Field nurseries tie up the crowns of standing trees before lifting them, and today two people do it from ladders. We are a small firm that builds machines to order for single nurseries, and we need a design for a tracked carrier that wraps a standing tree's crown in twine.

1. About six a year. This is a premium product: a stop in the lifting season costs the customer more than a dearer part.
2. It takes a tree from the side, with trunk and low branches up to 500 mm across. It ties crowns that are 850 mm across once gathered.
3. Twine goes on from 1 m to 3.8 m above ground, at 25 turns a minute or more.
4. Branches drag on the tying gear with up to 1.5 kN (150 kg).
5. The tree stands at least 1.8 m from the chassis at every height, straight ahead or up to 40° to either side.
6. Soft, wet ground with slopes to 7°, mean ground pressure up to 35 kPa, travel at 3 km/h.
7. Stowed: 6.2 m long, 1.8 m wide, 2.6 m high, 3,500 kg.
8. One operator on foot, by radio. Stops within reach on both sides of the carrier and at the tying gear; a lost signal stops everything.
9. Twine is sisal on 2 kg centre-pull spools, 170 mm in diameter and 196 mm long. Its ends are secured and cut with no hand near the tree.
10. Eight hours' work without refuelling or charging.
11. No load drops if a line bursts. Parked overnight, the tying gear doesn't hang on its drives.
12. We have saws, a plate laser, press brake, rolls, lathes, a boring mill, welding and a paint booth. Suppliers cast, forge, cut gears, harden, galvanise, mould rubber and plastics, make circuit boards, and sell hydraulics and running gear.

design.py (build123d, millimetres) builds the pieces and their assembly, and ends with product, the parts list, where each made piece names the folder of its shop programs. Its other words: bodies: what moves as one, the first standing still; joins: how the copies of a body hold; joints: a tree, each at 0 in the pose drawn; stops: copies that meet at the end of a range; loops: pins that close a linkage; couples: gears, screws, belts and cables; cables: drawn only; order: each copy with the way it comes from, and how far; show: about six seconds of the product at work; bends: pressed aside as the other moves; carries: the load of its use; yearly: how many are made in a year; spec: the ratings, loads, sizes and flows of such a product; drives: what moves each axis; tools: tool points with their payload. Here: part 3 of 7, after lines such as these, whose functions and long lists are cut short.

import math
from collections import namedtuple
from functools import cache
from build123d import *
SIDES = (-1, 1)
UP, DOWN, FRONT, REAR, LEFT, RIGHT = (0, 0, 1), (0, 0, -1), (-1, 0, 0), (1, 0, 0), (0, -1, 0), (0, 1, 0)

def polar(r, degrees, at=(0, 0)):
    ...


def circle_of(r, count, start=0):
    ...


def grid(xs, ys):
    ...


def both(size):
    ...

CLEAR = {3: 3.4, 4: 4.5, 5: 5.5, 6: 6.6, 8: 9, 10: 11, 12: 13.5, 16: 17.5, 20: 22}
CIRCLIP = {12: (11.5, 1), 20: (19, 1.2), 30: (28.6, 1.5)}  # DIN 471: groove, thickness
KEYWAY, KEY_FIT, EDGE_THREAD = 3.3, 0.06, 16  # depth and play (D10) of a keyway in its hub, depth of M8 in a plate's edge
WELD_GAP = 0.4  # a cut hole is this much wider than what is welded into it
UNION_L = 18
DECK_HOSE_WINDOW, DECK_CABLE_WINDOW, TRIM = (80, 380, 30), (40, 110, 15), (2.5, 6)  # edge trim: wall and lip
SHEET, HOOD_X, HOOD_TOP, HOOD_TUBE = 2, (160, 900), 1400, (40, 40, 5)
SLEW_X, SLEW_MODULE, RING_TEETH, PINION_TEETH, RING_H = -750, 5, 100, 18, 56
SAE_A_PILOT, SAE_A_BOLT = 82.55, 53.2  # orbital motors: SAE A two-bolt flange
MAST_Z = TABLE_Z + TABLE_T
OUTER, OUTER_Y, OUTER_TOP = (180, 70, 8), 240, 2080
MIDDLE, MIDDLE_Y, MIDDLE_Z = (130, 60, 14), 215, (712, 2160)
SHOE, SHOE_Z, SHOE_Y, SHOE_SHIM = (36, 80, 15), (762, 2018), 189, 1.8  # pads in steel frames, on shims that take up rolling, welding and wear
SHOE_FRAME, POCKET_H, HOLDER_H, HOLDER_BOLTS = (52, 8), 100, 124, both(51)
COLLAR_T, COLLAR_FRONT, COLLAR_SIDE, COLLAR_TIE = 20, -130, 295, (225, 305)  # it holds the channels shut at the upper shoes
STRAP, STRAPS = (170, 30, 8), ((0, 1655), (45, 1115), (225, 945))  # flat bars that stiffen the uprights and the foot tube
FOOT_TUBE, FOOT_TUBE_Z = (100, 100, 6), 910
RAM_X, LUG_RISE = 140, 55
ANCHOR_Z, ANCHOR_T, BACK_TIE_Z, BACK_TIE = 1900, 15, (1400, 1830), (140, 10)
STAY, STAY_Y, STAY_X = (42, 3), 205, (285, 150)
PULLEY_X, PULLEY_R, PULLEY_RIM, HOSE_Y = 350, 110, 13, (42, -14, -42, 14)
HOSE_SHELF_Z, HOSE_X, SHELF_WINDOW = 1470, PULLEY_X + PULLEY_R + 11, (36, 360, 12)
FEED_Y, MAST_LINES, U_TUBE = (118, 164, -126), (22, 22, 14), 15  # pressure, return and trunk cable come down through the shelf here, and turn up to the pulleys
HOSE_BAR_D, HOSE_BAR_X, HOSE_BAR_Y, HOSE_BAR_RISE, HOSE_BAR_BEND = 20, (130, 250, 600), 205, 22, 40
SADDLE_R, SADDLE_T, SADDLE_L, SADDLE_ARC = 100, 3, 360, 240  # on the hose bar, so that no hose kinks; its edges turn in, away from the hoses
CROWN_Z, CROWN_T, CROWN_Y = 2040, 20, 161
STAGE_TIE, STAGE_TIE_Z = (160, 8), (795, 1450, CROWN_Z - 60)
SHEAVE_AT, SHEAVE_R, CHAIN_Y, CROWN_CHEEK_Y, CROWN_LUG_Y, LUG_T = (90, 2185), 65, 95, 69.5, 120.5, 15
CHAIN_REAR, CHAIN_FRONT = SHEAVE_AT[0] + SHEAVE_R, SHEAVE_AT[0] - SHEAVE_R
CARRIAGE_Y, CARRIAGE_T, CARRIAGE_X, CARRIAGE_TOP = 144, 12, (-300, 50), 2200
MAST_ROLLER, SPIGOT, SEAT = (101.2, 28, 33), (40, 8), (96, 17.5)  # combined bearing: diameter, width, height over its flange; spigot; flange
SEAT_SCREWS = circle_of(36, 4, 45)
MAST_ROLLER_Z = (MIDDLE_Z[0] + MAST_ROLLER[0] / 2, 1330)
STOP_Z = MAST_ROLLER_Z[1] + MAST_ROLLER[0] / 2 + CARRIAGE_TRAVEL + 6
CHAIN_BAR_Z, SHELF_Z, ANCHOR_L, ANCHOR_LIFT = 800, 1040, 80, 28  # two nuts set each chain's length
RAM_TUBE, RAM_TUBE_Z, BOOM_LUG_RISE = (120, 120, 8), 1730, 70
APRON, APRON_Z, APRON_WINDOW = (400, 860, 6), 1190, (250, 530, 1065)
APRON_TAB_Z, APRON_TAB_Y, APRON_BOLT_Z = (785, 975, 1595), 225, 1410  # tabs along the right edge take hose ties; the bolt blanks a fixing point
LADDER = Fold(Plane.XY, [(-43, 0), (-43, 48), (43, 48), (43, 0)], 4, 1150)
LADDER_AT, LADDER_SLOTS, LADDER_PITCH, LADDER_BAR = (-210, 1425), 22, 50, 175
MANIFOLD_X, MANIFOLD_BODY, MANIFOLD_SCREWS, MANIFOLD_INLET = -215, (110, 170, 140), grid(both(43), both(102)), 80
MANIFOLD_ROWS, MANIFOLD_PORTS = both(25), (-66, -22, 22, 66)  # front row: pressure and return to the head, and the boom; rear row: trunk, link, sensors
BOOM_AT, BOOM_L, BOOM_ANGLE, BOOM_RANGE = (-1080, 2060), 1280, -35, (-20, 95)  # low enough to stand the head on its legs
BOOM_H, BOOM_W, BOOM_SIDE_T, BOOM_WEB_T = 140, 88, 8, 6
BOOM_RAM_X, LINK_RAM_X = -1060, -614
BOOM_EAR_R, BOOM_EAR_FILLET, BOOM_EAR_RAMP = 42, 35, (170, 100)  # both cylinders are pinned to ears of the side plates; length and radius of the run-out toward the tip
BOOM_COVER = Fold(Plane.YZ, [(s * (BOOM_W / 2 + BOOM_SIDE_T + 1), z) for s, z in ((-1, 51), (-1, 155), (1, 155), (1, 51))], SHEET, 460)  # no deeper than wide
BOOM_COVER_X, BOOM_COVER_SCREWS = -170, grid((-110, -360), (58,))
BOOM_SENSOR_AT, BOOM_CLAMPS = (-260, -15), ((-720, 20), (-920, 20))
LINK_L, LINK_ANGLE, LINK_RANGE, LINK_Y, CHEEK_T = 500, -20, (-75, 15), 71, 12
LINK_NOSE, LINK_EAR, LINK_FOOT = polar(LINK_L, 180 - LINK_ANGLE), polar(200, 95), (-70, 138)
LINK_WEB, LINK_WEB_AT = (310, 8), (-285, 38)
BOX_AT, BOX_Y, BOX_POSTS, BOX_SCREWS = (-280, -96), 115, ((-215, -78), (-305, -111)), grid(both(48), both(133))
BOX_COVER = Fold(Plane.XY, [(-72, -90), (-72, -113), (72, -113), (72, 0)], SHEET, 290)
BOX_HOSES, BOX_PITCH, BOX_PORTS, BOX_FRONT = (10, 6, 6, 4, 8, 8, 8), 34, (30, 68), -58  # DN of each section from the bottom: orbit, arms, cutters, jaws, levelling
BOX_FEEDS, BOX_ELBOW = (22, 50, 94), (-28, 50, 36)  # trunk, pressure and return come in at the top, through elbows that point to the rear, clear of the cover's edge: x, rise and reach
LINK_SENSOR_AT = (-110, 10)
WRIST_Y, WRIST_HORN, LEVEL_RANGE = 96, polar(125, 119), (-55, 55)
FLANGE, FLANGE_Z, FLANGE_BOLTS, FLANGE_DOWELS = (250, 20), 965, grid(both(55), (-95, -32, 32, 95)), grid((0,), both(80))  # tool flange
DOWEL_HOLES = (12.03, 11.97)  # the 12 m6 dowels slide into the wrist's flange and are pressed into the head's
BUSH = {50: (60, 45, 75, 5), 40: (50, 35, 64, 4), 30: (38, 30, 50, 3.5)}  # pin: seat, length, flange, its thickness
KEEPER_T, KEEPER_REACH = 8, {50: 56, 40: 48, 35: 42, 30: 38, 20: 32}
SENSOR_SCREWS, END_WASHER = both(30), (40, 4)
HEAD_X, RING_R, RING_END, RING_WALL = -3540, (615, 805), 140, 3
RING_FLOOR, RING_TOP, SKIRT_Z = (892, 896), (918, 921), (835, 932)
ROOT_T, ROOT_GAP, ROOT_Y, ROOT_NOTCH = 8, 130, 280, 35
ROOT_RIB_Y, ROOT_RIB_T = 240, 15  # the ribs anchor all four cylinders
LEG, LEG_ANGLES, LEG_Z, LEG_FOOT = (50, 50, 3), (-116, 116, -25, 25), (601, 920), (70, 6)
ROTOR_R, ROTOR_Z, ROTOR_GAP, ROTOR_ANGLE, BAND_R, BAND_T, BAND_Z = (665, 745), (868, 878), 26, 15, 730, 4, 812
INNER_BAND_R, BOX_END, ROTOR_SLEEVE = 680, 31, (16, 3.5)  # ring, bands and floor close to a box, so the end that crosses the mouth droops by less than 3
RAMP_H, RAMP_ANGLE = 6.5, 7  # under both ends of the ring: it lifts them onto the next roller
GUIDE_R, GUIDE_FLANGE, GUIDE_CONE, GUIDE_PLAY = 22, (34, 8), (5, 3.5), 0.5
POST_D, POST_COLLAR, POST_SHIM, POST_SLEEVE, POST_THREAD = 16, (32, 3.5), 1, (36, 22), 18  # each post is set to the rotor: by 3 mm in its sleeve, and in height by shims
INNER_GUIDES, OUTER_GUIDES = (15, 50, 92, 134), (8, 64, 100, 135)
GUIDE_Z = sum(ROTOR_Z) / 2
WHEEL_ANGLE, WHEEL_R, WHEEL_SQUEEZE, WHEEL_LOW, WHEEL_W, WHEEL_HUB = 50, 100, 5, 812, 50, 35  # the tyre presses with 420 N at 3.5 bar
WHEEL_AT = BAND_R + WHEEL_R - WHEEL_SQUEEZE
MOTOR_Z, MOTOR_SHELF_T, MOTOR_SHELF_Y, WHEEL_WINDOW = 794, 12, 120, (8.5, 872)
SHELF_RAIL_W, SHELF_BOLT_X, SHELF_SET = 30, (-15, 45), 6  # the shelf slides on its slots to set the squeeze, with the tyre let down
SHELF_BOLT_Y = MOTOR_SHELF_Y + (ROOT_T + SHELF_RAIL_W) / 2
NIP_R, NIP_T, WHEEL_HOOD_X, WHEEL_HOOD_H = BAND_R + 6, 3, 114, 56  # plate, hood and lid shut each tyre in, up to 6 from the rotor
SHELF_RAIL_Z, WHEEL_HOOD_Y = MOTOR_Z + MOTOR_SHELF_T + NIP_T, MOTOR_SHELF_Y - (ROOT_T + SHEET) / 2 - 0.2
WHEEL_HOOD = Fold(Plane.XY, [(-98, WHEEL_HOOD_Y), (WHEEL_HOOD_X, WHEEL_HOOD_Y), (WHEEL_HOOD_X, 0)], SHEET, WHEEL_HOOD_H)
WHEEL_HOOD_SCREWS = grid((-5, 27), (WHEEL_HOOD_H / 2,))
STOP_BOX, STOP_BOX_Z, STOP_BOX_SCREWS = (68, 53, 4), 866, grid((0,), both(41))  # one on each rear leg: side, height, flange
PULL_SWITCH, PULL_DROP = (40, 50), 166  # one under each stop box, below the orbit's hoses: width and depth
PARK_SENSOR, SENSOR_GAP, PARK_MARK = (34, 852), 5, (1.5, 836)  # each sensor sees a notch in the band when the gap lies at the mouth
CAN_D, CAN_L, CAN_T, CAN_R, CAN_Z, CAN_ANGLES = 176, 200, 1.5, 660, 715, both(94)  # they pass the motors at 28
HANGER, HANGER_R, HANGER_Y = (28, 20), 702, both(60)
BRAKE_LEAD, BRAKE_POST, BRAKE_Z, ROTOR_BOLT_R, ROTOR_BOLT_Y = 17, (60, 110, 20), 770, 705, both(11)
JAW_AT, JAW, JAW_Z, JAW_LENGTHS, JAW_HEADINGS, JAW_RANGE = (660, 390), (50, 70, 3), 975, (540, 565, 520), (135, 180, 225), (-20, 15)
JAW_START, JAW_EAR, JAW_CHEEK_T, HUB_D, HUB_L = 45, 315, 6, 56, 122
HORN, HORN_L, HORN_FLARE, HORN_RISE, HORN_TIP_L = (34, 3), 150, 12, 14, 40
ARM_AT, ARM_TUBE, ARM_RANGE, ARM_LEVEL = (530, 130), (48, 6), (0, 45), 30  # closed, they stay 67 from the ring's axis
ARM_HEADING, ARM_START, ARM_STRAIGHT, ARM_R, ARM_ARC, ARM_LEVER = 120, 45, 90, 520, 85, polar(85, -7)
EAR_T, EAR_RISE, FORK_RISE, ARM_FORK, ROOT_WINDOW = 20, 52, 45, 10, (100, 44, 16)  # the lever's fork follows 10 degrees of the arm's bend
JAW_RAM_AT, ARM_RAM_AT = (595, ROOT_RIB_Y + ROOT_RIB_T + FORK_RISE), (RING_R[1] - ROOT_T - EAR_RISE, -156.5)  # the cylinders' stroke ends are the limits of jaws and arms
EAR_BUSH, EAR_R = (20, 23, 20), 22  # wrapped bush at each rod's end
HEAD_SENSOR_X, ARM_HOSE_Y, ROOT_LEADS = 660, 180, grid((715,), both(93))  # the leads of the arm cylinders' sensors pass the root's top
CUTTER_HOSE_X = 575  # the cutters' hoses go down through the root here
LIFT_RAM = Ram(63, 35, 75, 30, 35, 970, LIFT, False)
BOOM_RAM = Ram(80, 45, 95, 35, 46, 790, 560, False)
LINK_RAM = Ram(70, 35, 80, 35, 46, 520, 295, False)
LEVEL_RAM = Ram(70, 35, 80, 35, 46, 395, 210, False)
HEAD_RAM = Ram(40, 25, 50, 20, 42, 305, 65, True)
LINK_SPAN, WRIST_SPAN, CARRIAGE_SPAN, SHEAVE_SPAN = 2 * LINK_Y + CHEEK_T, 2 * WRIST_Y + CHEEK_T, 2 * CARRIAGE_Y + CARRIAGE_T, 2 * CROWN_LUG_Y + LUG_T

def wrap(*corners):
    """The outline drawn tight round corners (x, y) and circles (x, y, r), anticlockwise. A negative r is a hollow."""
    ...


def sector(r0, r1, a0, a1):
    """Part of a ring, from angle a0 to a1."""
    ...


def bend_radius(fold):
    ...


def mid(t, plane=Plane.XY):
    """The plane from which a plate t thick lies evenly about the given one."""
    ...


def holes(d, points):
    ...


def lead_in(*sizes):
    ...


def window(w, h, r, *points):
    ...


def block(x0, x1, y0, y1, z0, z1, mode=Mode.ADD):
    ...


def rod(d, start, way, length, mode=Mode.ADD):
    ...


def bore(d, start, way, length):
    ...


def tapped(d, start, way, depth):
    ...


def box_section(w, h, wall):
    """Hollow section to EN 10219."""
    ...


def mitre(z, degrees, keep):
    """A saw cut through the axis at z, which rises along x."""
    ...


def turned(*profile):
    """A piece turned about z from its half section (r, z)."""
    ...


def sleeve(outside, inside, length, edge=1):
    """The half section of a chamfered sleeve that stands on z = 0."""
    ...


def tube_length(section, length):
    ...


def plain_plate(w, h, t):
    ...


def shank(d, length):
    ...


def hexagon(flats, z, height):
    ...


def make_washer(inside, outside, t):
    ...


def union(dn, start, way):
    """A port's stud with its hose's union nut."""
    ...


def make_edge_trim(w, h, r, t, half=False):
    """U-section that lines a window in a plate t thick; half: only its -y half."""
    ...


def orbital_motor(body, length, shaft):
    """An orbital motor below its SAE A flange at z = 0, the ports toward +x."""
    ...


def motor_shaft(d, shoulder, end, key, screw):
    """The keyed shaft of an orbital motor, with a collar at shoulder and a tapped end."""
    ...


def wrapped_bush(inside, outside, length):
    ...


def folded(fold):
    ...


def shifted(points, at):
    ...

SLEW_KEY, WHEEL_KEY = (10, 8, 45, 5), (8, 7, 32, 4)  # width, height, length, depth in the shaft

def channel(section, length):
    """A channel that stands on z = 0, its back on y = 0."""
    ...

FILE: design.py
HOLDER_HOLES = [((x, y, SHOE_Z[1] + z - MAST_Z), way) for x, y, way in ((0, 0, RIGHT), *((s * OUTER[0] / 2, OUTER_Y - SHOE_Y, (-s, 0, 0)) for s in SIDES)) for z in HOLDER_BOLTS]


@cache
def make_outer_upright():
    with BuildPart() as upright:
        add(channel(OUTER, OUTER_TOP - MAST_Z))
        for start, way in HOLDER_HOLES:
            bore(CLEAR[10], start, way, OUTER[2])
    return upright.part


@cache
def make_middle_upright():
    with BuildPart() as upright:
        add(channel(MIDDLE, MIDDLE_Z[1] - MIDDLE_Z[0]))
        bore(12, (0, 0, STOP_Z - MIDDLE_Z[0]), RIGHT, MIDDLE[2])
    return upright.part


def pad(t):
    with BuildPart() as piece:
        with BuildSketch():
            RectangleRounded(*SHOE[:2], 4)
        extrude(amount=t)
    return piece.part


@cache
def make_guide_shoe():
    return pad(SHOE[2])


@cache
def make_shoe_shim():  # a pack of leaves, drawn as one
    return pad(SHOE_SHIM)


def shoe_frame(height, bolts=()):
    """It takes the shoe's drag."""
    with BuildPart() as frame:
        with BuildSketch():
            RectangleRounded(SHOE_FRAME[0], height, 3)
            window(SHOE[0] + 0.5, SHOE[1] + 0.5, 4, (0, 0))
            if bolts:
                holes(10, grid((0,), bolts))
        extrude(amount=SHOE_FRAME[1])
    return frame.part


@cache
def make_shoe_pocket():  # welded to the middle stage
    return shoe_frame(POCKET_H)


@cache
def make_shoe_holder():  # slid into the outer upright from above, and bolted
    return shoe_frame(HOLDER_H, HOLDER_BOLTS)


@cache
def make_mast_collar():
    x, y, tip = (OUTER[0] + WELD_GAP) / 2, OUTER_Y + WELD_GAP / 2, OUTER_Y - OUTER[1]
    half = [(COLLAR_TIE[1] - 40, COLLAR_SIDE - 110, 40), (140, COLLAR_SIDE - 30, 30), (COLLAR_FRONT + 30, COLLAR_SIDE - 30, 30), (COLLAR_FRONT, tip), (-x, tip), (-x, y), (x, y), (x, tip), (COLLAR_TIE[0] - 20, tip - 20, -20)]
    with BuildPart() as collar:
        with BuildSketch(mid(COLLAR_T)):
            add(wrap(*half, *[(p[0], -p[1], *p[2:]) for p in half[::-1]]))
        extrude(amount=COLLAR_T)
    return collar.part


@cache
def make_mast_strap():
    return plain_plate(*STRAP)


@cache
def make_mast_gusset():
    with BuildPart() as gusset:
        with BuildSketch(mid(BACK_TIE[1])):
            Polygon((0, 0), (0, 300), (-20, 300), (-180, 20), (-180, 0), align=None)
        extrude(amount=BACK_TIE[1])
    return gusset.part


@cache
def make_foot_tube():
    return tube_length(FOOT_TUBE, 2 * OUTER_Y)


@cache
def make_back_tie():
    return plain_plate(2 * OUTER_Y - 20, *BACK_TIE)


DRAW_WIRE_AT, DRAW_WIRE_SCREWS = (175, -140), grid(both(32), (0,))


@cache
def make_anchor_plate():
    x = OUTER[0] / 2
    with BuildPart() as plate:
        with BuildSketch():
            add(wrap((x, -OUTER_Y), (x + 150, 20 - OUTER_Y, 20), (x + 150, OUTER_Y - 20, 20), (x, OUTER_Y)))
            with Locations((RAM_X + 100, 0)):
                SlotCenterToCenter(200, LIFT_RAM.tube + 4, mode=Mode.SUBTRACT)
            holes(CLEAR[16], grid((CHAIN_REAR,), both(CHAIN_Y)))
            holes(6, shifted(DRAW_WIRE_SCREWS, DRAW_WIRE_AT))
        extrude(amount=ANCHOR_T)
    return plate.part


STAY_LEAN = math.degrees(math.atan2(STAY_X[0] - STAY_X[1], ANCHOR_Z - MAST_Z))
STAY_L = math.hypot(STAY_X[0] - STAY_X[1], ANCHOR_Z - MAST_Z)


@cache
def make_mast_stay():
    with BuildPart() as stay:
        with BuildSketch(Plane.XY.offset(-20)):
            Circle(STAY[0] / 2)
            Circle(STAY[0] / 2 - STAY[1], mode=Mode.SUBTRACT)
        extrude(amount=STAY_L + 40)
        mitre(0, -STAY_LEAN, Keep.TOP)
        mitre(STAY_L, -STAY_LEAN, Keep.BOTTOM)
    return stay.part


@cache
def make_hose_shelf():
    x = OUTER[0] / 2 + BACK_TIE[1]
    with BuildPart() as shelf:
        with BuildSketch():
            add(wrap((x, -168), (HOSE_X, -160, 40), (HOSE_X, 160, 40), (x, 168), (x, 120), (HOSE_X - 110, 40, -40), (HOSE_X - 110, -40, -40), (x, -120)))
            window(*SHELF_WINDOW, (HOSE_X, 0))
        extrude(amount=-ROOT_T)
    return shelf.part


@cache
def make_shelf_grommet():  # split; it grips the lines that run over the pulleys
    with BuildPart() as grommet:
        add(make_edge_trim(*SHELF_WINDOW, ROOT_T))
        with BuildSketch(mid(ROOT_T + 2 * TRIM[0])):
            RectangleRounded(*SHELF_WINDOW)
            for y, feed, d in zip(HOSE_Y, FEED_Y, (U_TUBE, U_TUBE, MAST_LINES[2])):
                holes(d, grid((0,), (y, feed)))
        extrude(amount=ROOT_T + 2 * TRIM[0])
    return grommet.part


HOSE_BAR_TOP = (HOSE_BAR_X[2] - HOSE_BAR_X[1]) * math.tan(math.radians(HOSE_BAR_RISE))
HOSE_BAR = [(x, s * HOSE_BAR_Y, z) for s in SIDES for x, z in list(zip(HOSE_BAR_X, (0, 0, HOSE_BAR_TOP)))[::-s]]


@cache
def make_hose_bar():  # the loops between chassis and mast hang on it
    with BuildPart() as bar:
        with BuildLine() as path:
            FilletPolyline(*HOSE_BAR, radius=HOSE_BAR_BEND)
        with BuildSketch(Plane(origin=HOSE_BAR[0], z_dir=REAR)):
            Circle(HOSE_BAR_D / 2)
        sweep(path=path.line)
    return bar.part


SADDLE_Z = ANCHOR_Z + ANCHOR_T + HOSE_BAR_D + HOSE_BAR_TOP + SADDLE_T - SADDLE_R


@cache
def make_hose_saddle():
    with BuildPart() as saddle:
        with BuildSketch(mid(SADDLE_L)):
            add(sector(SADDLE_R - SADDLE_T, SADDLE_R, 0, SADDLE_ARC))
        extrude(amount=SADDLE_L)
    return saddle.part


@cache
def make_draw_wire_sensor():
    with BuildPart() as sensor:
        with BuildSketch():
            RectangleRounded(80, 50, 5)
            holes(CLEAR[6], DRAW_WIRE_SCREWS)
        extrude(amount=6)
        block(-24, 24, -25, 25, 6, 62)
        rod(12, (-12, 0, 62), UP, 12)
    return sensor.part


@cache
def make_chain_anchor():  # for leaf chain LH1044; its shoulder lies on z = 0
    with BuildPart() as anchor:
        block(-12, 12, -12, 12, 0, 48)
        shank(16, ANCHOR_L)
    return anchor.part


@cache
def make_stage_foot():
    return plain_plate(*MIDDLE[:2], CARRIAGE_T)


@cache
def make_stage_tie():
    return plain_plate(2 * (MIDDLE_Y - MIDDLE[1]), *STAGE_TIE)


@cache
def make_crown_plate():
    x = MIDDLE[0] / 2
    with BuildPart() as plate:
        with BuildSketch():
            add(wrap((x, -CROWN_Y), (x + 130, 20 - CROWN_Y, 20), (x + 130, CROWN_Y - 20, 20), (x, CROWN_Y)))
            holes(38, grid((CHAIN_REAR,), both(CHAIN_Y)))  # the chains' anchors pass here
        extrude(amount=CROWN_T)
    return plate.part


SHEAVE_RISE = SHEAVE_AT[1] - CROWN_Z - CROWN_T


@cache
def make_crown_cheek():  # drawn about the sheaves' axis
    reach = PULLEY_X - SHEAVE_AT[0]
    with BuildPart() as cheek:
        with BuildSketch(mid(LUG_T)):
            add(wrap((-25, -SHEAVE_RISE), (120, -SHEAVE_RISE), (reach, 0, 34), (0, 0, 34)))
            holes(30, [(0, 0), (reach, 0)])
        extrude(amount=LUG_T)
        lead_in(30)
    return cheek.part


@cache
def make_crown_lug():
    with BuildPart() as eye:
        with BuildSketch(mid(LUG_T)):
            add(wrap((-25, -SHEAVE_RISE), (70, -SHEAVE_RISE), (0, 0, 32)))
            holes(30, [(0, 0)])
        extrude(amount=LUG_T)
        lead_in(30)
    return eye.part


@cache
def make_chain_sheave():
    r, w = SHEAVE_R - 8, LIFT_RAM.eye / 2
    half = [(17, w - 1), (18, w), (r + 11, w), (r + 12, w - 1), (r + 12, w - 3), (r, w - 3)]
    return turned(*half, *[(a, -z) for a, z in half[::-1]])


@cache
def make_sheave_bush():
    return wrapped_bush(30, 34, 30)


PULLEY_W = 2 * CROWN_CHEEK_Y - LUG_T - 1


@cache
def make_hose_pulley():
    w, r = PULLEY_W / 2, PULLEY_R + PULLEY_RIM
    grooves = [p for y in sorted(HOSE_Y) for p in ((r, y - 12), (PULLEY_R, y - 12), (PULLEY_R, y + 12), (r, y + 12))]
    return turned((16, -w), (r - 1, -w), (r, 1 - w), *grooves, (r, w - 1), (r - 1, w), (16, w), (15.1, w - 0.9), (15.1, 0.9 - w))


# ================================================================ carriage
BOOM_PIVOT = (BOOM_AT[0] - SLEW_X, BOOM_AT[1])
BOOM_KEEPER = 20  # degrees from +x


@cache
def make_carriage_side():
    x0, x1 = CARRIAGE_X
    with BuildPart() as side:
        with BuildSketch(mid(CARRIAGE_T)):
            add(wrap((x0, MIDDLE_Z[0] + 40), (x0 + 140, MIDDLE_Z[0] + 10, 10), (x1 - 10, MIDDLE_Z[0] + 10, 10), (x1 - 30, 1420, 30), (-40, CARRIAGE_TOP - 40, 40), (-210, CARRIAGE_TOP - 70, 40), (*BOOM_PIVOT, 75), (x0 - 100, 1880, -100)))
            window(90, 300, 40, (-95, 1030), (-95, 1540), (-95, 1910))
            holes(SPIGOT[0] + 0.3, grid((0,), MAST_ROLLER_Z))  # the rollers' side play is set through these
            holes(CLEAR[10], [p for z in MAST_ROLLER_Z for p in shifted(SEAT_SCREWS, (0, z))])
            window(56, 44, 21, (x0 + 2, RAM_TUBE_Z))  # the keeper of the cylinder's pin and its bolt pass here
            holes(50, [BOOM_PIVOT])
            holes(8, [polar(KEEPER_REACH[50], BOOM_KEEPER, BOOM_PIVOT)])
        extrude(amount=CARRIAGE_T)
        lead_in(50)
    return side.part


CARRIAGE_GAP = 2 * CARRIAGE_Y - CARRIAGE_T


@cache
def make_mast_roller_stub():  # its flange ends at z = 0, and its side roller runs on the channel's web
    h, (r, t), spigot = MAST_ROLLER[2], (SEAT[0] / 2, SEAT[1]), SPIGOT[0] / 2
    with BuildPart() as stub:
        add(turned((0, -t - SPIGOT[1]), (spigot - 1, -t - SPIGOT[1]), (spigot, 1 - t - SPIGOT[1]), (spigot, -t), (r, -t), (r, 0), (33.5, 0), (33.5, 11), (36, 11), (36, 21), (33.5, 21), (33.5, h - 3), (0, h - 3)))
        rod(26, (-10, 0, h - 13), REAR, 20)
        for p in SEAT_SCREWS:
            bore(10, (*p, -t), UP, 16)
    return stub.part


@cache
def make_mast_roller():
    r, w, h = MAST_ROLLER[0] / 2, MAST_ROLLER[1], MAST_ROLLER[2] - 3
    return turned((33.55, h - w), (r - 1, h - w), (r, h - w + 1), (r, h - 3), (r - 3, h), (33.55, h), (33.55, 21.05), (36.05, 21.05), (36.05, 10.95), (33.55, 10.95))


@cache
def make_cylinder_beam():
    return tube_length(RAM_TUBE, CARRIAGE_GAP)


@cache
def make_chain_bar():
    with BuildPart() as bar:
        with BuildSketch():
            with Locations((CARRIAGE_X[1], 0)):
                Rectangle(150, CARRIAGE_GAP, align=(Align.MAX, Align.CENTER))
            holes(CLEAR[16], grid((CHAIN_FRONT,), both(CHAIN_Y)))
        extrude(amount=CROWN_T)
    return bar.part


@cache
def make_manifold_shelf():
    with BuildPart() as shelf:
        with BuildSketch():
            Rectangle(130, CARRIAGE_GAP)
            holes(8, MANIFOLD_SCREWS)
        extrude(amount=BACK_TIE[1])
    return shelf.part


@cache
def make_carriage_tie():
    return plain_plate(CARRIAGE_GAP, 100, BACK_TIE[1])


@cache
def make_carriage_apron():
    with BuildPart() as apron:
        with BuildSketch(mid(APRON[2])):
            RectangleRounded(*APRON[:2], 10)
            with Locations(*[(APRON[0] / 2, z - APRON_Z) for z in APRON_TAB_Z]):
                SlotCenterToCenter(2 * APRON_TAB_Y - APRON[0], 30)
            holes(12, [(APRON_TAB_Y, z - APRON_Z) for z in APRON_TAB_Z])
            holes(10, [(0, APRON_BOLT_Z - APRON_Z)])
            window(*APRON_WINDOW[:2], 12, (0, APRON_WINDOW[2] - APRON_Z))
        extrude(amount=APRON[2])
    return apron.part


LADDER_FACE = LADDER.path[1][1] + LADDER.t / 2


@cache
def make_hose_ladder():
    with BuildPart() as ladder:
        add(folded(LADDER))
        with BuildSketch(Plane.XZ.offset(-LADDER_FACE)):
            with Locations(*[(0, z) for k in range(LADDER_SLOTS) if (z := (k - (LADDER_SLOTS - 1) / 2) * LADDER_PITCH) != LADDER_BAR]):
                SlotOverall(44, 20)
            with Locations(*grid(both(15), (LADDER_BAR,))):
                Circle(2)
        extrude(amount=LADDER.t, mode=Mode.SUBTRACT)
    return ladder.part


@cache
def make_ladder_bar():
    with BuildPart() as bar:
        with BuildSketch():
            RectangleRounded(130, 36, 6)
            holes(CLEAR[4], grid(both(15), (0,)))
        extrude(amount=APRON[2])
    return bar.part


@cache
def make_boom_manifold():  # two sections: boom and link
    x, y, top = MANIFOLD_BODY[0] / 2, MANIFOLD_BODY[1] / 2, MANIFOLD_BODY[2]
    with BuildPart() as manifold:
        block(-x, x, -y - 30, y + 30, 0, 12)
        block(-x, x, -y, y, 12, top)
        for z in (50, 105):
            rod(44, (0, -y - 36, z), RIGHT, 2 * (y + 36))  # proportional solenoids
        block(-x - 15, -x, -45, 45, 70, 130)  # their driver
        for lane in HOSE_Y[:2]:
            union(12, (x, lane, MANIFOLD_INLET), REAR)
        for dn, row, ports in zip((12, 8), MANIFOLD_ROWS, (MANIFOLD_PORTS, MANIFOLD_PORTS[1:3])):
            for port in ports:
                union(dn, (row, port, top), UP)
        for p in MANIFOLD_SCREWS:
            bore(CLEAR[8], (*p, 0), UP, 12)
    return manifold.part


# ================================================================ boom, drawn from its pivot along -x
BOOM_EYE_Z = BOOM_H / 2 + BOOM_LUG_RISE
BOOM_EARS = [(BOOM_RAM_X, -BOOM_EYE_Z), (LINK_RAM_X, BOOM_EYE_Z)]


def boom_ear(x, z):
    """Its corners from the root's side, where it is steep to clear the barrel and the hoses, to the tip's."""
    s, edge, (ramp, r) = math.copysign(1, z), BOOM_H / 2 + 5, BOOM_EAR_RAMP
    return (x + BOOM_EAR_R + BOOM_EAR_FILLET + 3, s * (edge + BOOM_EAR_FILLET), -BOOM_EAR_FILLET), (x, z, BOOM_EAR_R), (x - ramp, s * (edge + r), -r)


@cache
def make_boom_side():
    with BuildPart() as side:
        with BuildSketch(mid(BOOM_SIDE_T)):
            add(wrap((0, 0, BOOM_H / 2 + 5), *boom_ear(*BOOM_EARS[1]), (-BOOM_L, 0, BOOM_H / 2 + 5), *boom_ear(*BOOM_EARS[0])[::-1]))
            holes(BOOM_RAM.pin, BOOM_EARS)
            holes(8, [(x, z - math.copysign(KEEPER_REACH[35], z)) for x, z in BOOM_EARS])
            holes(90 + WELD_GAP, [(0, 0)])
            holes(75 + WELD_GAP, [(-BOOM_L, 0)])
            holes(6, [*BOOM_COVER_SCREWS, *shifted(grid((0,), SENSOR_SCREWS), BOOM_SENSOR_AT)])
            holes(8, [(x, z - 55) for x, z in BOOM_CLAMPS])
        extrude(amount=BOOM_SIDE_T)
        lead_in(BOOM_RAM.pin)
    return side.part


@cache
def make_boom_web():
    return plain_plate(BOOM_L, BOOM_W, BOOM_WEB_T)


BOOM_BOSS_L, TIP_BOSS_L, NOSE_BOSS_L = CARRIAGE_GAP - 1 - 2 * BUSH[50][3], 2 * LINK_Y - CHEEK_T - 1 - 2 * BUSH[40][3], 2 * WRIST_Y - CHEEK_T - 1 - 2 * BUSH[40][3]


@cache
def make_boom_boss():
    return turned(*sleeve(90, BUSH[50][0], BOOM_BOSS_L))


@cache
def make_tip_boss():
    return turned(*sleeve(75, BUSH[40][0], TIP_BOSS_L))


@cache
def make_boom_cover():
    with BuildPart() as cover:
        add(folded(BOOM_COVER))
        for x, z in BOOM_COVER_SCREWS:
            bore(CLEAR[6], (x - BOOM_COVER_X, -BOOM_W, z), RIGHT, 2 * BOOM_W)
    return cover.part


CLAMP_HOSES, CLAMP_OUT = (-28, 0, 28), 17


@cache
def make_hose_clamp():  # for three lines, drawn about the middle one
    with BuildPart() as clamp:
        block(-15, 15, -68, 46, 0, 2 * CLAMP_OUT)
        for y in CLAMP_HOSES:
            bore(22, (-15, y, CLAMP_OUT), REAR, 30)
        bore(CLEAR[8], (0, -55, 0), UP, 2 * CLAMP_OUT)
    return clamp.part


# ================================================================ outer link and wrist, drawn as posed from their pivots
LINK_KEEPER, WRIST_KEEPER, EYE_KEEPER = -90, -110, -60
LINK_ON = lambda along, up: polar(up, 90 - LINK_ANGLE, polar(along, 180 - LINK_ANGLE))

@cache
def make_link_cheek():
    with BuildPart() as cheek:
        with BuildSketch(mid(CHEEK_T)):
            add(wrap((0, 0, 100), (*LINK_EAR, 42), (*LINK_FOOT, 42), (*LINK_ON(235, 132), -80), (*LINK_NOSE, 52), (*LINK_ON(220, -256), -200)))
            holes(40, [(0, 0)])
            holes(LINK_RAM.pin, [LINK_EAR, LINK_FOOT])
            holes(75 + WELD_GAP, [LINK_NOSE])
            holes(8, [polar(KEEPER_REACH[40], LINK_KEEPER), *(polar(KEEPER_REACH[35], EYE_KEEPER, p) for p in (LINK_EAR, LINK_FOOT))])
            holes(6, [polar(x, -LINK_ANGLE, LINK_SENSOR_AT) for x in SENSOR_SCREWS])
        extrude(amount=CHEEK_T)
        lead_in(35, 40)
    return cheek.part


@cache
def make_link_web():
    return plain_plate(LINK_WEB[0], 2 * LINK_Y - CHEEK_T, LINK_WEB[1])


@cache
def make_nose_boss():
    return turned(*sleeve(75, BUSH[40][0], NOSE_BOSS_L))


EYE_SIDE = LINK_RAM.eye / 2 + 0.5


@cache
def make_link_spacer():
    return turned(*sleeve(55, LINK_RAM.pin, LINK_Y - CHEEK_T / 2 - EYE_SIDE, 0.5))


@cache
def make_ear_spacer():
    return turned(*sleeve(55, BOOM_RAM.pin, BOOM_W / 2 - EYE_SIDE, 0.5))


@cache
def make_horn_spacer():
    return turned(*sleeve(55, LEVEL_RAM.pin, WRIST_Y - CHEEK_T / 2 - EYE_SIDE, 0.5))


@cache
def make_box_post():
    return tube_length(HOOD_TUBE, BOX_Y - LINK_SPAN / 2)


@cache
def make_box_plate():
    with BuildPart() as plate:
        with BuildSketch(mid(ROOT_T)):
            RectangleRounded(BOX_COVER.path[-1][0] * 2 + 30, BOX_COVER.width, 8)
            holes(8, BOX_SCREWS)
        extrude(amount=ROOT_T)
    return plate.part


BOX_DEEP, BOX_COVER_SCREWS, BOX_TOP = -BOX_COVER.path[1][1] - SHEET / 2, both(70), len(BOX_HOSES) * BOX_PITCH / 2
BOX_SECTIONS = [(k + 0.5) * BOX_PITCH - BOX_TOP for k in range(len(BOX_HOSES))]


@cache
def make_head_valves():  # seven sections; z points away from the link
    with BuildPart() as valves:
        block(*both(BOX_FRONT), *both(BOX_COVER.width / 2), 0, 12)
        block(BOX_FRONT, 16, *both(BOX_TOP), 12, BOX_DEEP)
        for dn, y in zip(BOX_HOSES, BOX_SECTIONS):
            for z in BOX_PORTS:
                union(dn, (BOX_FRONT, y, z), FRONT)
                rod(26, (16, y, z + 10), REAR, 50)  # solenoid
        x, rise, reach = BOX_ELBOW
        for d, z in zip((18, 24, 24), BOX_FEEDS):
            rod(d, (x, BOX_TOP, z), RIGHT, rise + d / 2)
            rod(d - 2, (x, BOX_TOP + rise, z), REAR, reach)
        for z in BOX_FEEDS[1:]:
            union(12, (x + reach - UNION_L, BOX_TOP + rise, z), REAR)
        for p in BOX_SCREWS:
            bore(CLEAR[8], (*p, 0), UP, 12)
        for y in BOX_COVER_SCREWS:
            bore(6, (0, y, BOX_DEEP), DOWN, 14)
    return valves.part


@cache
def make_box_cover():
    with BuildPart() as cover:
        add(folded(BOX_COVER))
        for z in BOX_COVER_SCREWS:
            bore(CLEAR[6], (0, 0, z), LEFT, 2 * BOX_DEEP)
    return cover.part


LINK_AT = polar(BOOM_L, 180 - BOOM_ANGLE, BOOM_AT)
WRIST_AT = (LINK_AT[0] + LINK_NOSE[0], LINK_AT[1] + LINK_NOSE[1])
FLANGE_X = HEAD_X + RING_R[1] + FLANGE[1]  # where the two flanges meet


@cache
def make_wrist_cheek():
    x, z = FLANGE_X + FLANGE[1] - WRIST_AT[0], FLANGE_Z - FLANGE[0] / 2 + 10 - WRIST_AT[1]
    with BuildPart() as cheek:
        with BuildSketch(mid(CHEEK_T)):
            add(wrap((x, z), (x + 30, z + 10, 10), (0, 0, 62), (*WRIST_HORN, 40), (x, 0)))
            holes(40, [(0, 0)])
            holes(LEVEL_RAM.pin, [WRIST_HORN])
            holes(8, [polar(KEEPER_REACH[40], WRIST_KEEPER), polar(KEEPER_REACH[35], EYE_KEEPER, WRIST_HORN)])
        extrude(amount=CHEEK_T)
        lead_in(35, 40)
    return cheek.part


def tool_flange(bolt, dowel):
    with BuildPart() as flange:
        with BuildSketch(mid(FLANGE[1])):
            RectangleRounded(FLANGE[0], FLANGE[0], 15)
            holes(bolt, FLANGE_BOLTS)
            holes(dowel, FLANGE_DOWELS)
        extrude(amount=FLANGE[1])
        lead_in(dowel)
    return flange.part


@cache
def make_wrist_flange():
    return tool_flange(CLEAR[16], DOWEL_HOLES[0])


@cache
def make_head_flange():
    return tool_flange(16, DOWEL_HOLES[1])


# ================================================================ ring frame
GUIDES = [*((ROTOR_R[0] - GUIDE_R - GUIDE_PLAY, s * a, False) for s in SIDES for a in INNER_GUIDES), *((ROTOR_R[1] + GUIDE_R + GUIDE_PLAY, s * a, True) for s in SIDES for a in OUTER_GUIDES)]


def ring_plate(t):
    """Half of the frame's floor or top."""
    with BuildPart() as plate:
        with BuildSketch(mid(t)):
            add(sector(RING_R[0] + RING_WALL, RING_R[1] - RING_WALL, 0, RING_END))
            holes(POST_SLEEVE[0] + WELD_GAP, [polar(r, a) for r, a, _ in GUIDES if a > 0])
        extrude(amount=t)
    return plate.part


@cache
def make_ring_floor():
    return ring_plate(RING_FLOOR[1] - RING_FLOOR[0])


@cache
def make_ring_top():
    return ring_plate(RING_TOP[1] - RING_TOP[0])


@cache
def make_ring_inner_wall():
    with BuildPart() as wall:
        with BuildSketch():
            add(sector(RING_R[0], RING_R[0] + RING_WALL, 0, RING_END))
        extrude(amount=RING_TOP[1] - RING_FLOOR[0])
    return wall.part


@cache
def make_right_skirt():
    r0, r1 = RING_R[1] - RING_WALL, RING_R[1]
    with BuildPart() as skirt:
        with BuildSketch(Plane.XY.offset(SKIRT_Z[0])):
            add(sector(r0, r1, 0, RING_END))
        extrude(amount=SKIRT_Z[1] - SKIRT_Z[0])
        with BuildSketch(Plane.XY.offset(RING_TOP[1])):  # under the root
            add(sector(r0 - 5, r1 + 5, -1, ROOT_NOTCH))
        extrude(amount=SKIRT_Z[1], mode=Mode.SUBTRACT)
        with BuildSketch(Plane.XY.offset(WHEEL_WINDOW[1])):
            add(sector(r0 - 5, r1 + 5, WHEEL_ANGLE - WHEEL_WINDOW[0], WHEEL_ANGLE + WHEEL_WINDOW[0]))
        extrude(amount=-WHEEL_WINDOW[1], mode=Mode.SUBTRACT)
        bore(12.5, (*polar(r0 - 5, PARK_SENSOR[0]), PARK_SENSOR[1]), (*polar(1, PARK_SENSOR[0]), 0), 20)
    return skirt.part


@cache
def make_left_skirt():
    with BuildPart() as skirt:
        add(make_right_skirt())
        mirror(about=Plane.XZ, mode=Mode.REPLACE)
    return skirt.part


@cache
def make_ring_end():
    return plain_plate(RING_R[1] - RING_R[0], RING_TOP[1] - RING_FLOOR[0], RING_WALL)


@cache
def make_post_sleeve():
    return turned(*sleeve(*POST_SLEEVE, RING_TOP[1] - RING_FLOOR[0], 0.5))


def guide_post_profile():
    """About the bearing's middle. The top stays 0.5 inside the sleeve, so that the bolt draws the collar tight."""
    r, (groove, t), collar = POST_D / 2, CIRCLIP[12], POST_COLLAR[0] / 2
    seat, top = RING_FLOOR[0] - POST_SHIM - GUIDE_Z, RING_TOP[1] - 0.5 - GUIDE_Z
    journal = (0, -9), (5.5, -9), (6, -8.5), (6, -5.1 - t), (groove / 2, -5.1 - t), (groove / 2, -5), (6, -5), (6, 5)
    return *journal, (r, 5), (r, seat - POST_COLLAR[1]), (collar, seat - POST_COLLAR[1]), (collar, seat), (r, seat), (r, top - 0.5), (r - 0.5, top), (0, top)


@cache
def make_guide_post():
    with BuildPart() as post:
        add(turned(*guide_post_profile()))
        tapped(8, (0, 0, guide_post_profile()[-1][1]), DOWN, POST_THREAD)
    return post.part


@cache
def make_guide_roller():  # the flange lies toward +z and is coned to catch the rotor's ends; the bearing is pressed in behind a lip
    (r, t), (cone, drop) = GUIDE_FLANGE, GUIDE_CONE
    z = (ROTOR_Z[1] - ROTOR_Z[0]) / 2 + (GUIDE_PLAY - 0.2)
    flange = (GUIDE_R, z), (r - cone, z), (r, z + drop), (r, z + t - 1), (r - 1, z + t)
    return turned((13, -11), (GUIDE_R - 1, -11), (GUIDE_R, -10), *flange, (16.5, z + t), (15.6, z + t - 3), (15.6, 6), (15.95, 4.8), (15.95, -5), (13, -5))


@cache
def make_parking_leg():
    return tube_length(LEG, LEG_Z[1] - LEG_Z[0])


@cache
def make_leg_foot():
    with BuildPart() as foot:
        with BuildSketch():
            RectangleRounded(LEG_FOOT[0], LEG_FOOT[0], 8)
            holes(8.5, [(0, 0)])  # drain
        extrude(amount=LEG_FOOT[1])
    return foot.part


@cache
def make_motor_shelf():  # drawn about the wheel's axis, x outward
    with BuildPart() as shelf:
        with BuildSketch():
            with Locations((9, 0)):
                RectangleRounded(126, 2 * SHELF_BOLT_Y + SHELF_RAIL_W + 6, 10)
            holes(SAE_A_PILOT + 0.3, [(0, 0)])
            holes(12, grid((0,), both(SAE_A_BOLT)))
            with Locations(*grid(SHELF_BOLT_X, both(SHELF_BOLT_Y))):
                SlotCenterToCenter(2 * SHELF_SET, 12, mode=Mode.SUBTRACT)
        extrude(amount=MOTOR_SHELF_T)
    return shelf.part


@cache
def make_shelf_rail():
    with BuildPart() as rail:
        with BuildSketch():
            with Locations((sum(SHELF_BOLT_X) / 2, 0)):
                Rectangle(SHELF_BOLT_X[1] - SHELF_BOLT_X[0] + SHELF_RAIL_W, SHELF_RAIL_W)
            holes(10, grid(SHELF_BOLT_X, (0,)))
        extrude(amount=MOTOR_SHELF_T)
    return rail.part


@cache
def make_shelf_gusset():
    x, top = math.sqrt(RING_R[1] ** 2 - (MOTOR_SHELF_Y - ROOT_T / 2) ** 2) - WHEEL_AT, RING_TOP[1] - SHELF_RAIL_Z
    with BuildPart() as gusset:
        with BuildSketch(mid(ROOT_T)):
            Polygon((x, 0), (60, 0), (60, 15), (x + 15, top), (x, top), align=None)
            holes(CLEAR[6], WHEEL_HOOD_SCREWS)
        extrude(amount=ROOT_T)
    return gusset.part


@cache
def make_nip_plate():  # the shelf slides under it
    x, y, rail = WHEEL_HOOD_X + SHEET / 2, WHEEL_HOOD_Y + SHEET / 2, SHELF_BOLT_Y + SHELF_RAIL_W / 2 - 10
    half = [(x - 4, y - 4, 4), (SHELF_BOLT_X[1] + 15, rail, 10), (SHELF_BOLT_X[0] - 15, rail, 10), (-WHEEL_R - 10, y)]
    with BuildPart() as plate:
        with BuildSketch():
            add(wrap(*half, *[mirrored(p, -1) for p in half[::-1]]))
            holes(2 * NIP_R, [(-WHEEL_AT, 0)])
            window(60, 130, 20, (0, 0))
            holes(CLEAR[10], grid(SHELF_BOLT_X, both(SHELF_BOLT_Y)))
        extrude(amount=NIP_T)
    return plate.part


@cache
def make_wheel_hood():  # one half
    with BuildPart() as hood:
        add(folded(WHEEL_HOOD))
        for x, _ in WHEEL_HOOD_SCREWS:  # clinch nuts
            bore(8.75, (x, 0, 0), RIGHT, MOTOR_SHELF_Y)
    return hood.part


@cache
def make_wheel_lid():
    x, y, r = WHEEL_HOOD_X + SHEET / 2, WHEEL_HOOD_Y + SHEET / 2, SHEET + bend_radius(WHEEL_HOOD)
    with BuildPart() as lid:
        with BuildSketch():
            add(wrap((-WHEEL_R, -y), (x - r, r - y, r), (x - r, y - r, r), (-WHEEL_R, y)))
            holes(2 * (ROTOR_R[1] + NIP_R - BAND_R), [(-WHEEL_AT, 0)])
        extrude(amount=SHEET)
    return lid.part


@cache
def make_stop_plate():
    with BuildPart() as plate:
        with BuildSketch():
            RectangleRounded(LEG[0] - 14, STOP_BOX[0] + 28, 4)
            holes(5, STOP_BOX_SCREWS)
        extrude(amount=ROOT_T)
    return plate.part


@cache
def make_stop_box():
    size, height, flange = STOP_BOX
    with BuildPart() as box:
        with BuildSketch():
            RectangleRounded(size, size, 5)
        extrude(amount=height)
        fillet(box.edges().group_by(Axis.Z)[-1], 2)
        with BuildSketch():  # wall lugs
            RectangleRounded(LEG[0] - 14, size + 28, 4)
            holes(CLEAR[5], STOP_BOX_SCREWS)
        extrude(amount=flange)
        bore(22, (0, 0, height), DOWN, height - flange)
    return box.part


@cache
def make_pull_switch():  # it has the stop box's lugs
    (w, deep), (size, _, flange) = PULL_SWITCH, STOP_BOX
    with BuildPart() as switch:
        with BuildSketch():
            RectangleRounded(LEG[0] - 14, size + 28, 4)
            holes(CLEAR[5], STOP_BOX_SCREWS)
        extrude(amount=flange)
        block(*both(w / 2), *both(size / 2), 0, deep)
        rod(16, (0, 12, deep), UP, 6)  # reset button
    return switch.part


@cache
def make_orbit_motor():
    with BuildPart() as motor:
        add(orbital_motor(84, 150, 25))
        for y in both(SAE_A_BOLT):
            bore(CLEAR[12], (0, y, 0), DOWN, 16)
    return motor.part


@cache
def make_orbit_shaft():
    return motor_shaft(25, WHEEL_LOW - MOTOR_Z, WHEEL_LOW + WHEEL_HUB - 0.5 - MOTOR_Z, WHEEL_KEY, 8)


@cache
def make_drive_wheel_hub():
    with BuildPart() as hub:
        add(turned((12.5, 0), (26, 0), (26, 20), (50, 20), (50, 6), (55, 6), (55, WHEEL_W - 6), (50, WHEEL_W - 6), (50, 30), (26, 30), (26, WHEEL_HUB), (12.5, WHEEL_HUB)))
        block(0, 12.5 + KEYWAY, *both((WHEEL_KEY[0] + KEY_FIT) / 2), 0, WHEEL_HUB, mode=Mode.SUBTRACT)
    return hub.part


@cache
def make_drive_wheel_tyre():
    with BuildPart() as tyre:
        with BuildSketch(Plane.XZ) as section:
            Polygon((55, 6), (62, 0), (WHEEL_R, 0), (WHEEL_R, WHEEL_W), (62, WHEEL_W), (55, WHEEL_W - 6), align=None)
            fillet(section.vertices().group_by(Axis.X)[-1], 20)
        revolve(axis=Axis.Z)
    return tyre.part


@cache
def make_park_sensor():  # M12 x 1; z points outward from its face
    return turned((0, 0), (6, 0), (6, 96), (5, 96), (5, 108), (0, 108))


@cache
def make_sensor_nut():
    with BuildPart() as nut:
        add(hexagon(17, 0, 4))
        Hole(6)
    return nut.part


# ================================================================ head root, jaws and gathering arms
HEAD_KEEPERS, BASE_KEEPERS = [(JAW_AT, -100), (ARM_AT, 20 - 90)], [(JAW_RAM_AT, -90), (ARM_RAM_AT, -90)]
ROOT_GUIDES = [polar(r, a) for r, a, _ in GUIDES if abs(a) < ROOT_NOTCH]
ARM_ROD_AT = (ARM_AT[0] + ARM_LEVER[0], ARM_AT[1] + ARM_LEVER[1])
mirrored = lambda p, s: (p[0], s * p[1], *p[2:])


def root_outline():
    half = [(RING_R[1] - 10, ROOT_Y, 10), (*JAW_AT, 45), (JAW_RAM_AT[0] - 12, JAW_RAM_AT[1], 40), (*ARM_AT, 42)]
    with BuildSketch() as root:
        add(wrap(*half, *[mirrored(p, -1) for p in half[::-1]]))
        holes(30, [mirrored(p, s) for p in (JAW_AT, ARM_AT) for s in SIDES])
        window(ROOT_WINDOW[1], ROOT_WINDOW[0], ROOT_WINDOW[2], (CUTTER_HOSE_X, 0))
    return root.sketch


@cache
def make_root_floor():
    with BuildPart() as plate:
        with BuildSketch():
            add(root_outline())
            holes(END_WASHER[0] + 8, ROOT_GUIDES)
        extrude(amount=ROOT_T)
        lead_in(30)
    return plate.part


@cache
def make_root_top():
    with BuildPart() as plate:
        with BuildSketch():
            add(root_outline())
            holes(HEAD_RAM.pin, [mirrored(p, s) for p, _ in BASE_KEEPERS for s in SIDES])
            holes(24, ROOT_GUIDES)  # for a socket spanner
            holes(18, ROOT_LEADS)
            holes(8, [mirrored(polar(KEEPER_REACH[d], a, p), s) for d, keepers in ((30, HEAD_KEEPERS), (20, BASE_KEEPERS)) for p, a in keepers for s in SIDES])
            holes(6, grid((HEAD_SENSOR_X,), SENSOR_SCREWS))
        extrude(amount=ROOT_T)
        lead_in(20, 30)
    return plate.part


@cache
def make_root_wall():
    with BuildPart() as wall:
        with BuildSketch(mid(ROOT_T)):
            Rectangle(2 * ROOT_Y, ROOT_GAP)
            window(*ROOT_WINDOW, *((s * ARM_HOSE_Y, s * ARM_LEVEL) for s in SIDES))
        extrude(amount=ROOT_T)
    return wall.part


ROOT_RIB_L = RING_R[1] - ROOT_T - JAW_RAM_AT[0] + 38


@cache
def make_root_rib():
    return plain_plate(ROOT_RIB_L, ROOT_GAP, ROOT_RIB_T)


@cache
def make_fork_ear():  # for a jaw's cylinder; its long foot runs out along the rib
    with BuildPart() as ear:
        with BuildSketch(mid(EAR_T)):
            add(wrap((-30, -FORK_RISE), (115, -FORK_RISE), (115, 4 - FORK_RISE), (0, 0, HEAD_RAM.pin)))
            holes(HEAD_RAM.pin, [(0, 0)])
        extrude(amount=EAR_T)
        lead_in(HEAD_RAM.pin)
    return ear.part


@cache
def make_corner_ear():  # for an arm's cylinder, which pushes it into the corner of wall and rib; the corner clears their weld
    rib = -ROOT_RIB_Y - ARM_RAM_AT[1]
    with BuildPart() as ear:
        with BuildSketch(mid(EAR_T)):
            add(wrap((-24, rib), (EAR_RISE - 12, rib), (EAR_RISE, rib + 12), (EAR_RISE, 42), (EAR_RISE - 4, 42), (0, 0, HEAD_RAM.pin)))
            holes(HEAD_RAM.pin, [(0, 0)])
        extrude(amount=EAR_T)
        lead_in(HEAD_RAM.pin)
    return ear.part


@cache
def make_jaw_ear():  # its long foot spreads the cylinder's pull along the tube's wall
    with BuildPart() as ear:
        with BuildSketch(mid(EAR_T)):
            add(wrap((-28, -EAR_RISE), (132, -EAR_RISE), (132, 4 - EAR_RISE), (0, 0, EAR_R)))
            holes(EAR_BUSH[1], [(0, 0)])
        extrude(amount=EAR_T)
        lead_in(EAR_BUSH[1])
    return ear.part


@cache
def make_head_hub():
    return turned(*sleeve(HUB_D, BUSH[30][0], HUB_L))


def jaw_tube(start, length, first, last):
    with BuildPart() as tube:
        with BuildSketch(Plane.XY.offset(-JAW[0])):
            box_section(*JAW)
        extrude(amount=length + 2 * JAW[0])
        mitre(start, first, Keep.TOP)
        mitre(length, last, Keep.BOTTOM)
    return tube.part


JAW_MITRE = (JAW_HEADINGS[1] - JAW_HEADINGS[0]) / 2


@cache
def make_jaw_root_tube():  # its x points to the jaw's inside
    return jaw_tube(JAW_START, JAW_LENGTHS[0], 0, -JAW_MITRE)


@cache
def make_jaw_middle_tube():
    return jaw_tube(0, JAW_LENGTHS[1], JAW_MITRE, -JAW_MITRE)


@cache
def make_jaw_tip_tube():
    return jaw_tube(0, JAW_LENGTHS[2], JAW_MITRE, 2 * JAW_MITRE)


@cache
def make_jaw_cheek():
    with BuildPart() as cheek:
        with BuildSketch(mid(JAW_CHEEK_T)):
            add(wrap((0, 0, 39), (170, 0, 14)))
            holes(HUB_D + WELD_GAP, [(0, 0)])
        extrude(amount=JAW_CHEEK_T)
    return cheek.part


@cache
def make_jaw_cap():
    with BuildPart() as cap:
        with BuildSketch(mid(JAW_CHEEK_T)):
            RectangleRounded(JAW[1], JAW[1], 6)
            holes(12.5, [(0, HORN_RISE)])  # vent
        extrude(amount=JAW_CHEEK_T)
    return cap.part


@cache
def make_jaw_horn():
    with BuildPart() as horn:
        with BuildSketch(Plane.XY.offset(-20)):
            Circle(HORN[0] / 2)
            Circle(HORN[0] / 2 - HORN[1], mode=Mode.SUBTRACT)
        extrude(amount=HORN_L + 20)
        mitre(0, HORN_FLARE, Keep.TOP)
    return horn.part


@cache
def make_horn_tip():  # a soft cap that is stretched over the horn, whose end meets z = 0
    r = (HORN[0] - 1) / 2
    return turned((0, 0), (r, 0), (r, -HORN_TIP_L), (21, -HORN_TIP_L), (22, 1 - HORN_TIP_L), (22, 14), (16, 20), (0, 20))


@cache
def make_arm_lever():  # the arm's tube is welded into its fork, whose fingers taper out along the bend
    r, knee = (ARM_TUBE[0] + WELD_GAP) / 2, ARM_START + ARM_STRAIGHT
    tips = [polar(ARM_R + s * (r + 5), ARM_FORK - 90, (knee, ARM_R)) for s in (1, -1)]
    with BuildPart() as lever:
        with BuildSketch(mid(EAR_T)):
            with Locations(Rot(0, 0, ARM_HEADING)):
                add(wrap((0, 0, 40), (knee, 0, 38), *tips))
            add(wrap((0, 0, 34), (*ARM_LEVER, EAR_R)))
            with Locations(Rot(0, 0, ARM_HEADING) * Pos(ARM_START, 0)):
                Rectangle(ARM_STRAIGHT, 2 * r, align=(Align.MIN, Align.CENTER), mode=Mode.SUBTRACT)
            with Locations(Rot(0, 0, ARM_HEADING) * Pos(knee, ARM_R)):
                add(sector(ARM_R - r, ARM_R + r, -90, 2 * ARM_FORK - 90), mode=Mode.SUBTRACT)
            holes(HUB_D + WELD_GAP, [(0, 0)])
            holes(EAR_BUSH[1], [ARM_LEVER])
        extrude(amount=EAR_T)
        lead_in(EAR_BUSH[1])
    return lever.part


ARM_END = polar(ARM_R, ARM_ARC - 90, (ARM_STRAIGHT, ARM_R))


@cache
def make_gathering_arm():
    with BuildPart() as arm:
        with BuildLine() as path:
            Line((0, 0), (ARM_STRAIGHT, 0))
            CenterArc((ARM_STRAIGHT, ARM_R), ARM_R, -90, ARM_ARC)
            Line(ARM_END, polar(ARM_STRAIGHT, ARM_ARC, ARM_END))
        with BuildSketch(Plane.YZ):
            Circle(ARM_TUBE[0] / 2)
            Circle(ARM_TUBE[0] / 2 - ARM_TUBE[1], mode=Mode.SUBTRACT)
        sweep(path=path.line)
    return arm.part


@cache
def make_arm_plug():  # ribbed tube plug
    r = ARM_TUBE[0] / 2
    return turned((0, 8), (0, -20), (r - ARM_TUBE[1] - 1, -20), (r - ARM_TUBE[1], -18), (r - ARM_TUBE[1], 0), (r, 0), (r - 2, 5), (r - 9, 8))


# ================================================================ rotor, its gap toward +x
BRAKE_ANGLES = [a - BRAKE_LEAD for a in CAN_ANGLES]
turn_about = lambda p, a: polar(p[1], a + 90, polar(p[0], a))
ROTOR_BOLTS = [*(turn_about((HANGER_R, y), a) for a in CAN_ANGLES for y in HANGER_Y), *(turn_about((ROTOR_BOLT_R, y), a) for a in (*BRAKE_ANGLES, 180) for y in ROTOR_BOLT_Y)]


@cache
def make_rotor_ring():
    with BuildPart() as ring:
        with BuildSketch() as plan:
            add(sector(*ROTOR_R, ROTOR_GAP, 360 - ROTOR_GAP))
            fillet(plan.vertices(), 30)  # leads the ends in between the rollers
            holes(CLEAR[8], ROTOR_BOLTS)
        extrude(amount=ROTOR_Z[1] - ROTOR_Z[0])
        run_out = RAMP_H / math.tan(math.radians(RAMP_ANGLE))
        for s in SIDES:
            with BuildSketch(Plane(origin=(*polar(ROTOR_BOLT_R, s * ROTOR_GAP), 0), x_dir=(*polar(1, s * (ROTOR_GAP + 90)), 0), z_dir=(*polar(s, s * ROTOR_GAP), 0))):
                Polygon((0, 0), (run_out, 0), (0, RAMP_H), align=None)
            extrude(amount=ROTOR_R[1] - ROTOR_R[0], both=True, mode=Mode.SUBTRACT)
    return ring.part


BAND_ARC, BAND_H = 180 - BOX_END, ROTOR_Z[0] - BAND_Z


@cache
def make_left_rotor_band():  # it starts opposite the gap
    (half, low), top = PARK_MARK, BAND_H
    with BuildPart() as band:
        with BuildSketch():
            add(sector(BAND_R - BAND_T, BAND_R, 0, BAND_ARC))
        extrude(amount=top)
        with BuildSketch(Plane.XY.offset(low - BAND_Z)):
            add(sector(BAND_R - 2 * BAND_T, BAND_R + BAND_T, PARK_SENSOR[0] - half, PARK_SENSOR[0] + half))
        extrude(amount=top, mode=Mode.SUBTRACT)
    return band.part


@cache
def make_right_rotor_band():
    with BuildPart() as band:
        add(make_left_rotor_band())
        mirror(about=Plane.XZ, mode=Mode.REPLACE)
    return band.part


@cache
def make_inner_rotor_band():
    with BuildPart() as band:
        with BuildSketch():
            add(sector(INNER_BAND_R, INNER_BAND_R + BAND_T, 0, BAND_ARC))
        extrude(amount=BAND_H)
    return band.part


@cache
def make_rotor_floor():
    with BuildPart() as floor:
        with BuildSketch():
            add(sector(INNER_BAND_R + BAND_T, BAND_R - BAND_T, BOX_END, 360 - BOX_END))
            holes(ROTOR_SLEEVE[0] + WELD_GAP, ROTOR_BOLTS)
            holes(6, circle_of(ROTOR_BOLT_R, 4, 45))  # drains
        extrude(amount=BAND_T)
    return floor.part


@cache
def make_rotor_end():
    return plain_plate(BAND_R - INNER_BAND_R, BAND_H, BAND_T)


@cache
def make_rotor_sleeve():  # takes a bolt's pull across the box
    d, wall = ROTOR_SLEEVE
    return make_washer(d - 2 * wall, d, BAND_H)


@cache
def make_canister_shell():
    with BuildPart() as shell:
        with BuildSketch(mid(CAN_L)):
            Circle(CAN_D / 2)
            Circle(CAN_D / 2 - CAN_T, mode=Mode.SUBTRACT)
        extrude(amount=CAN_L)
    return shell.part
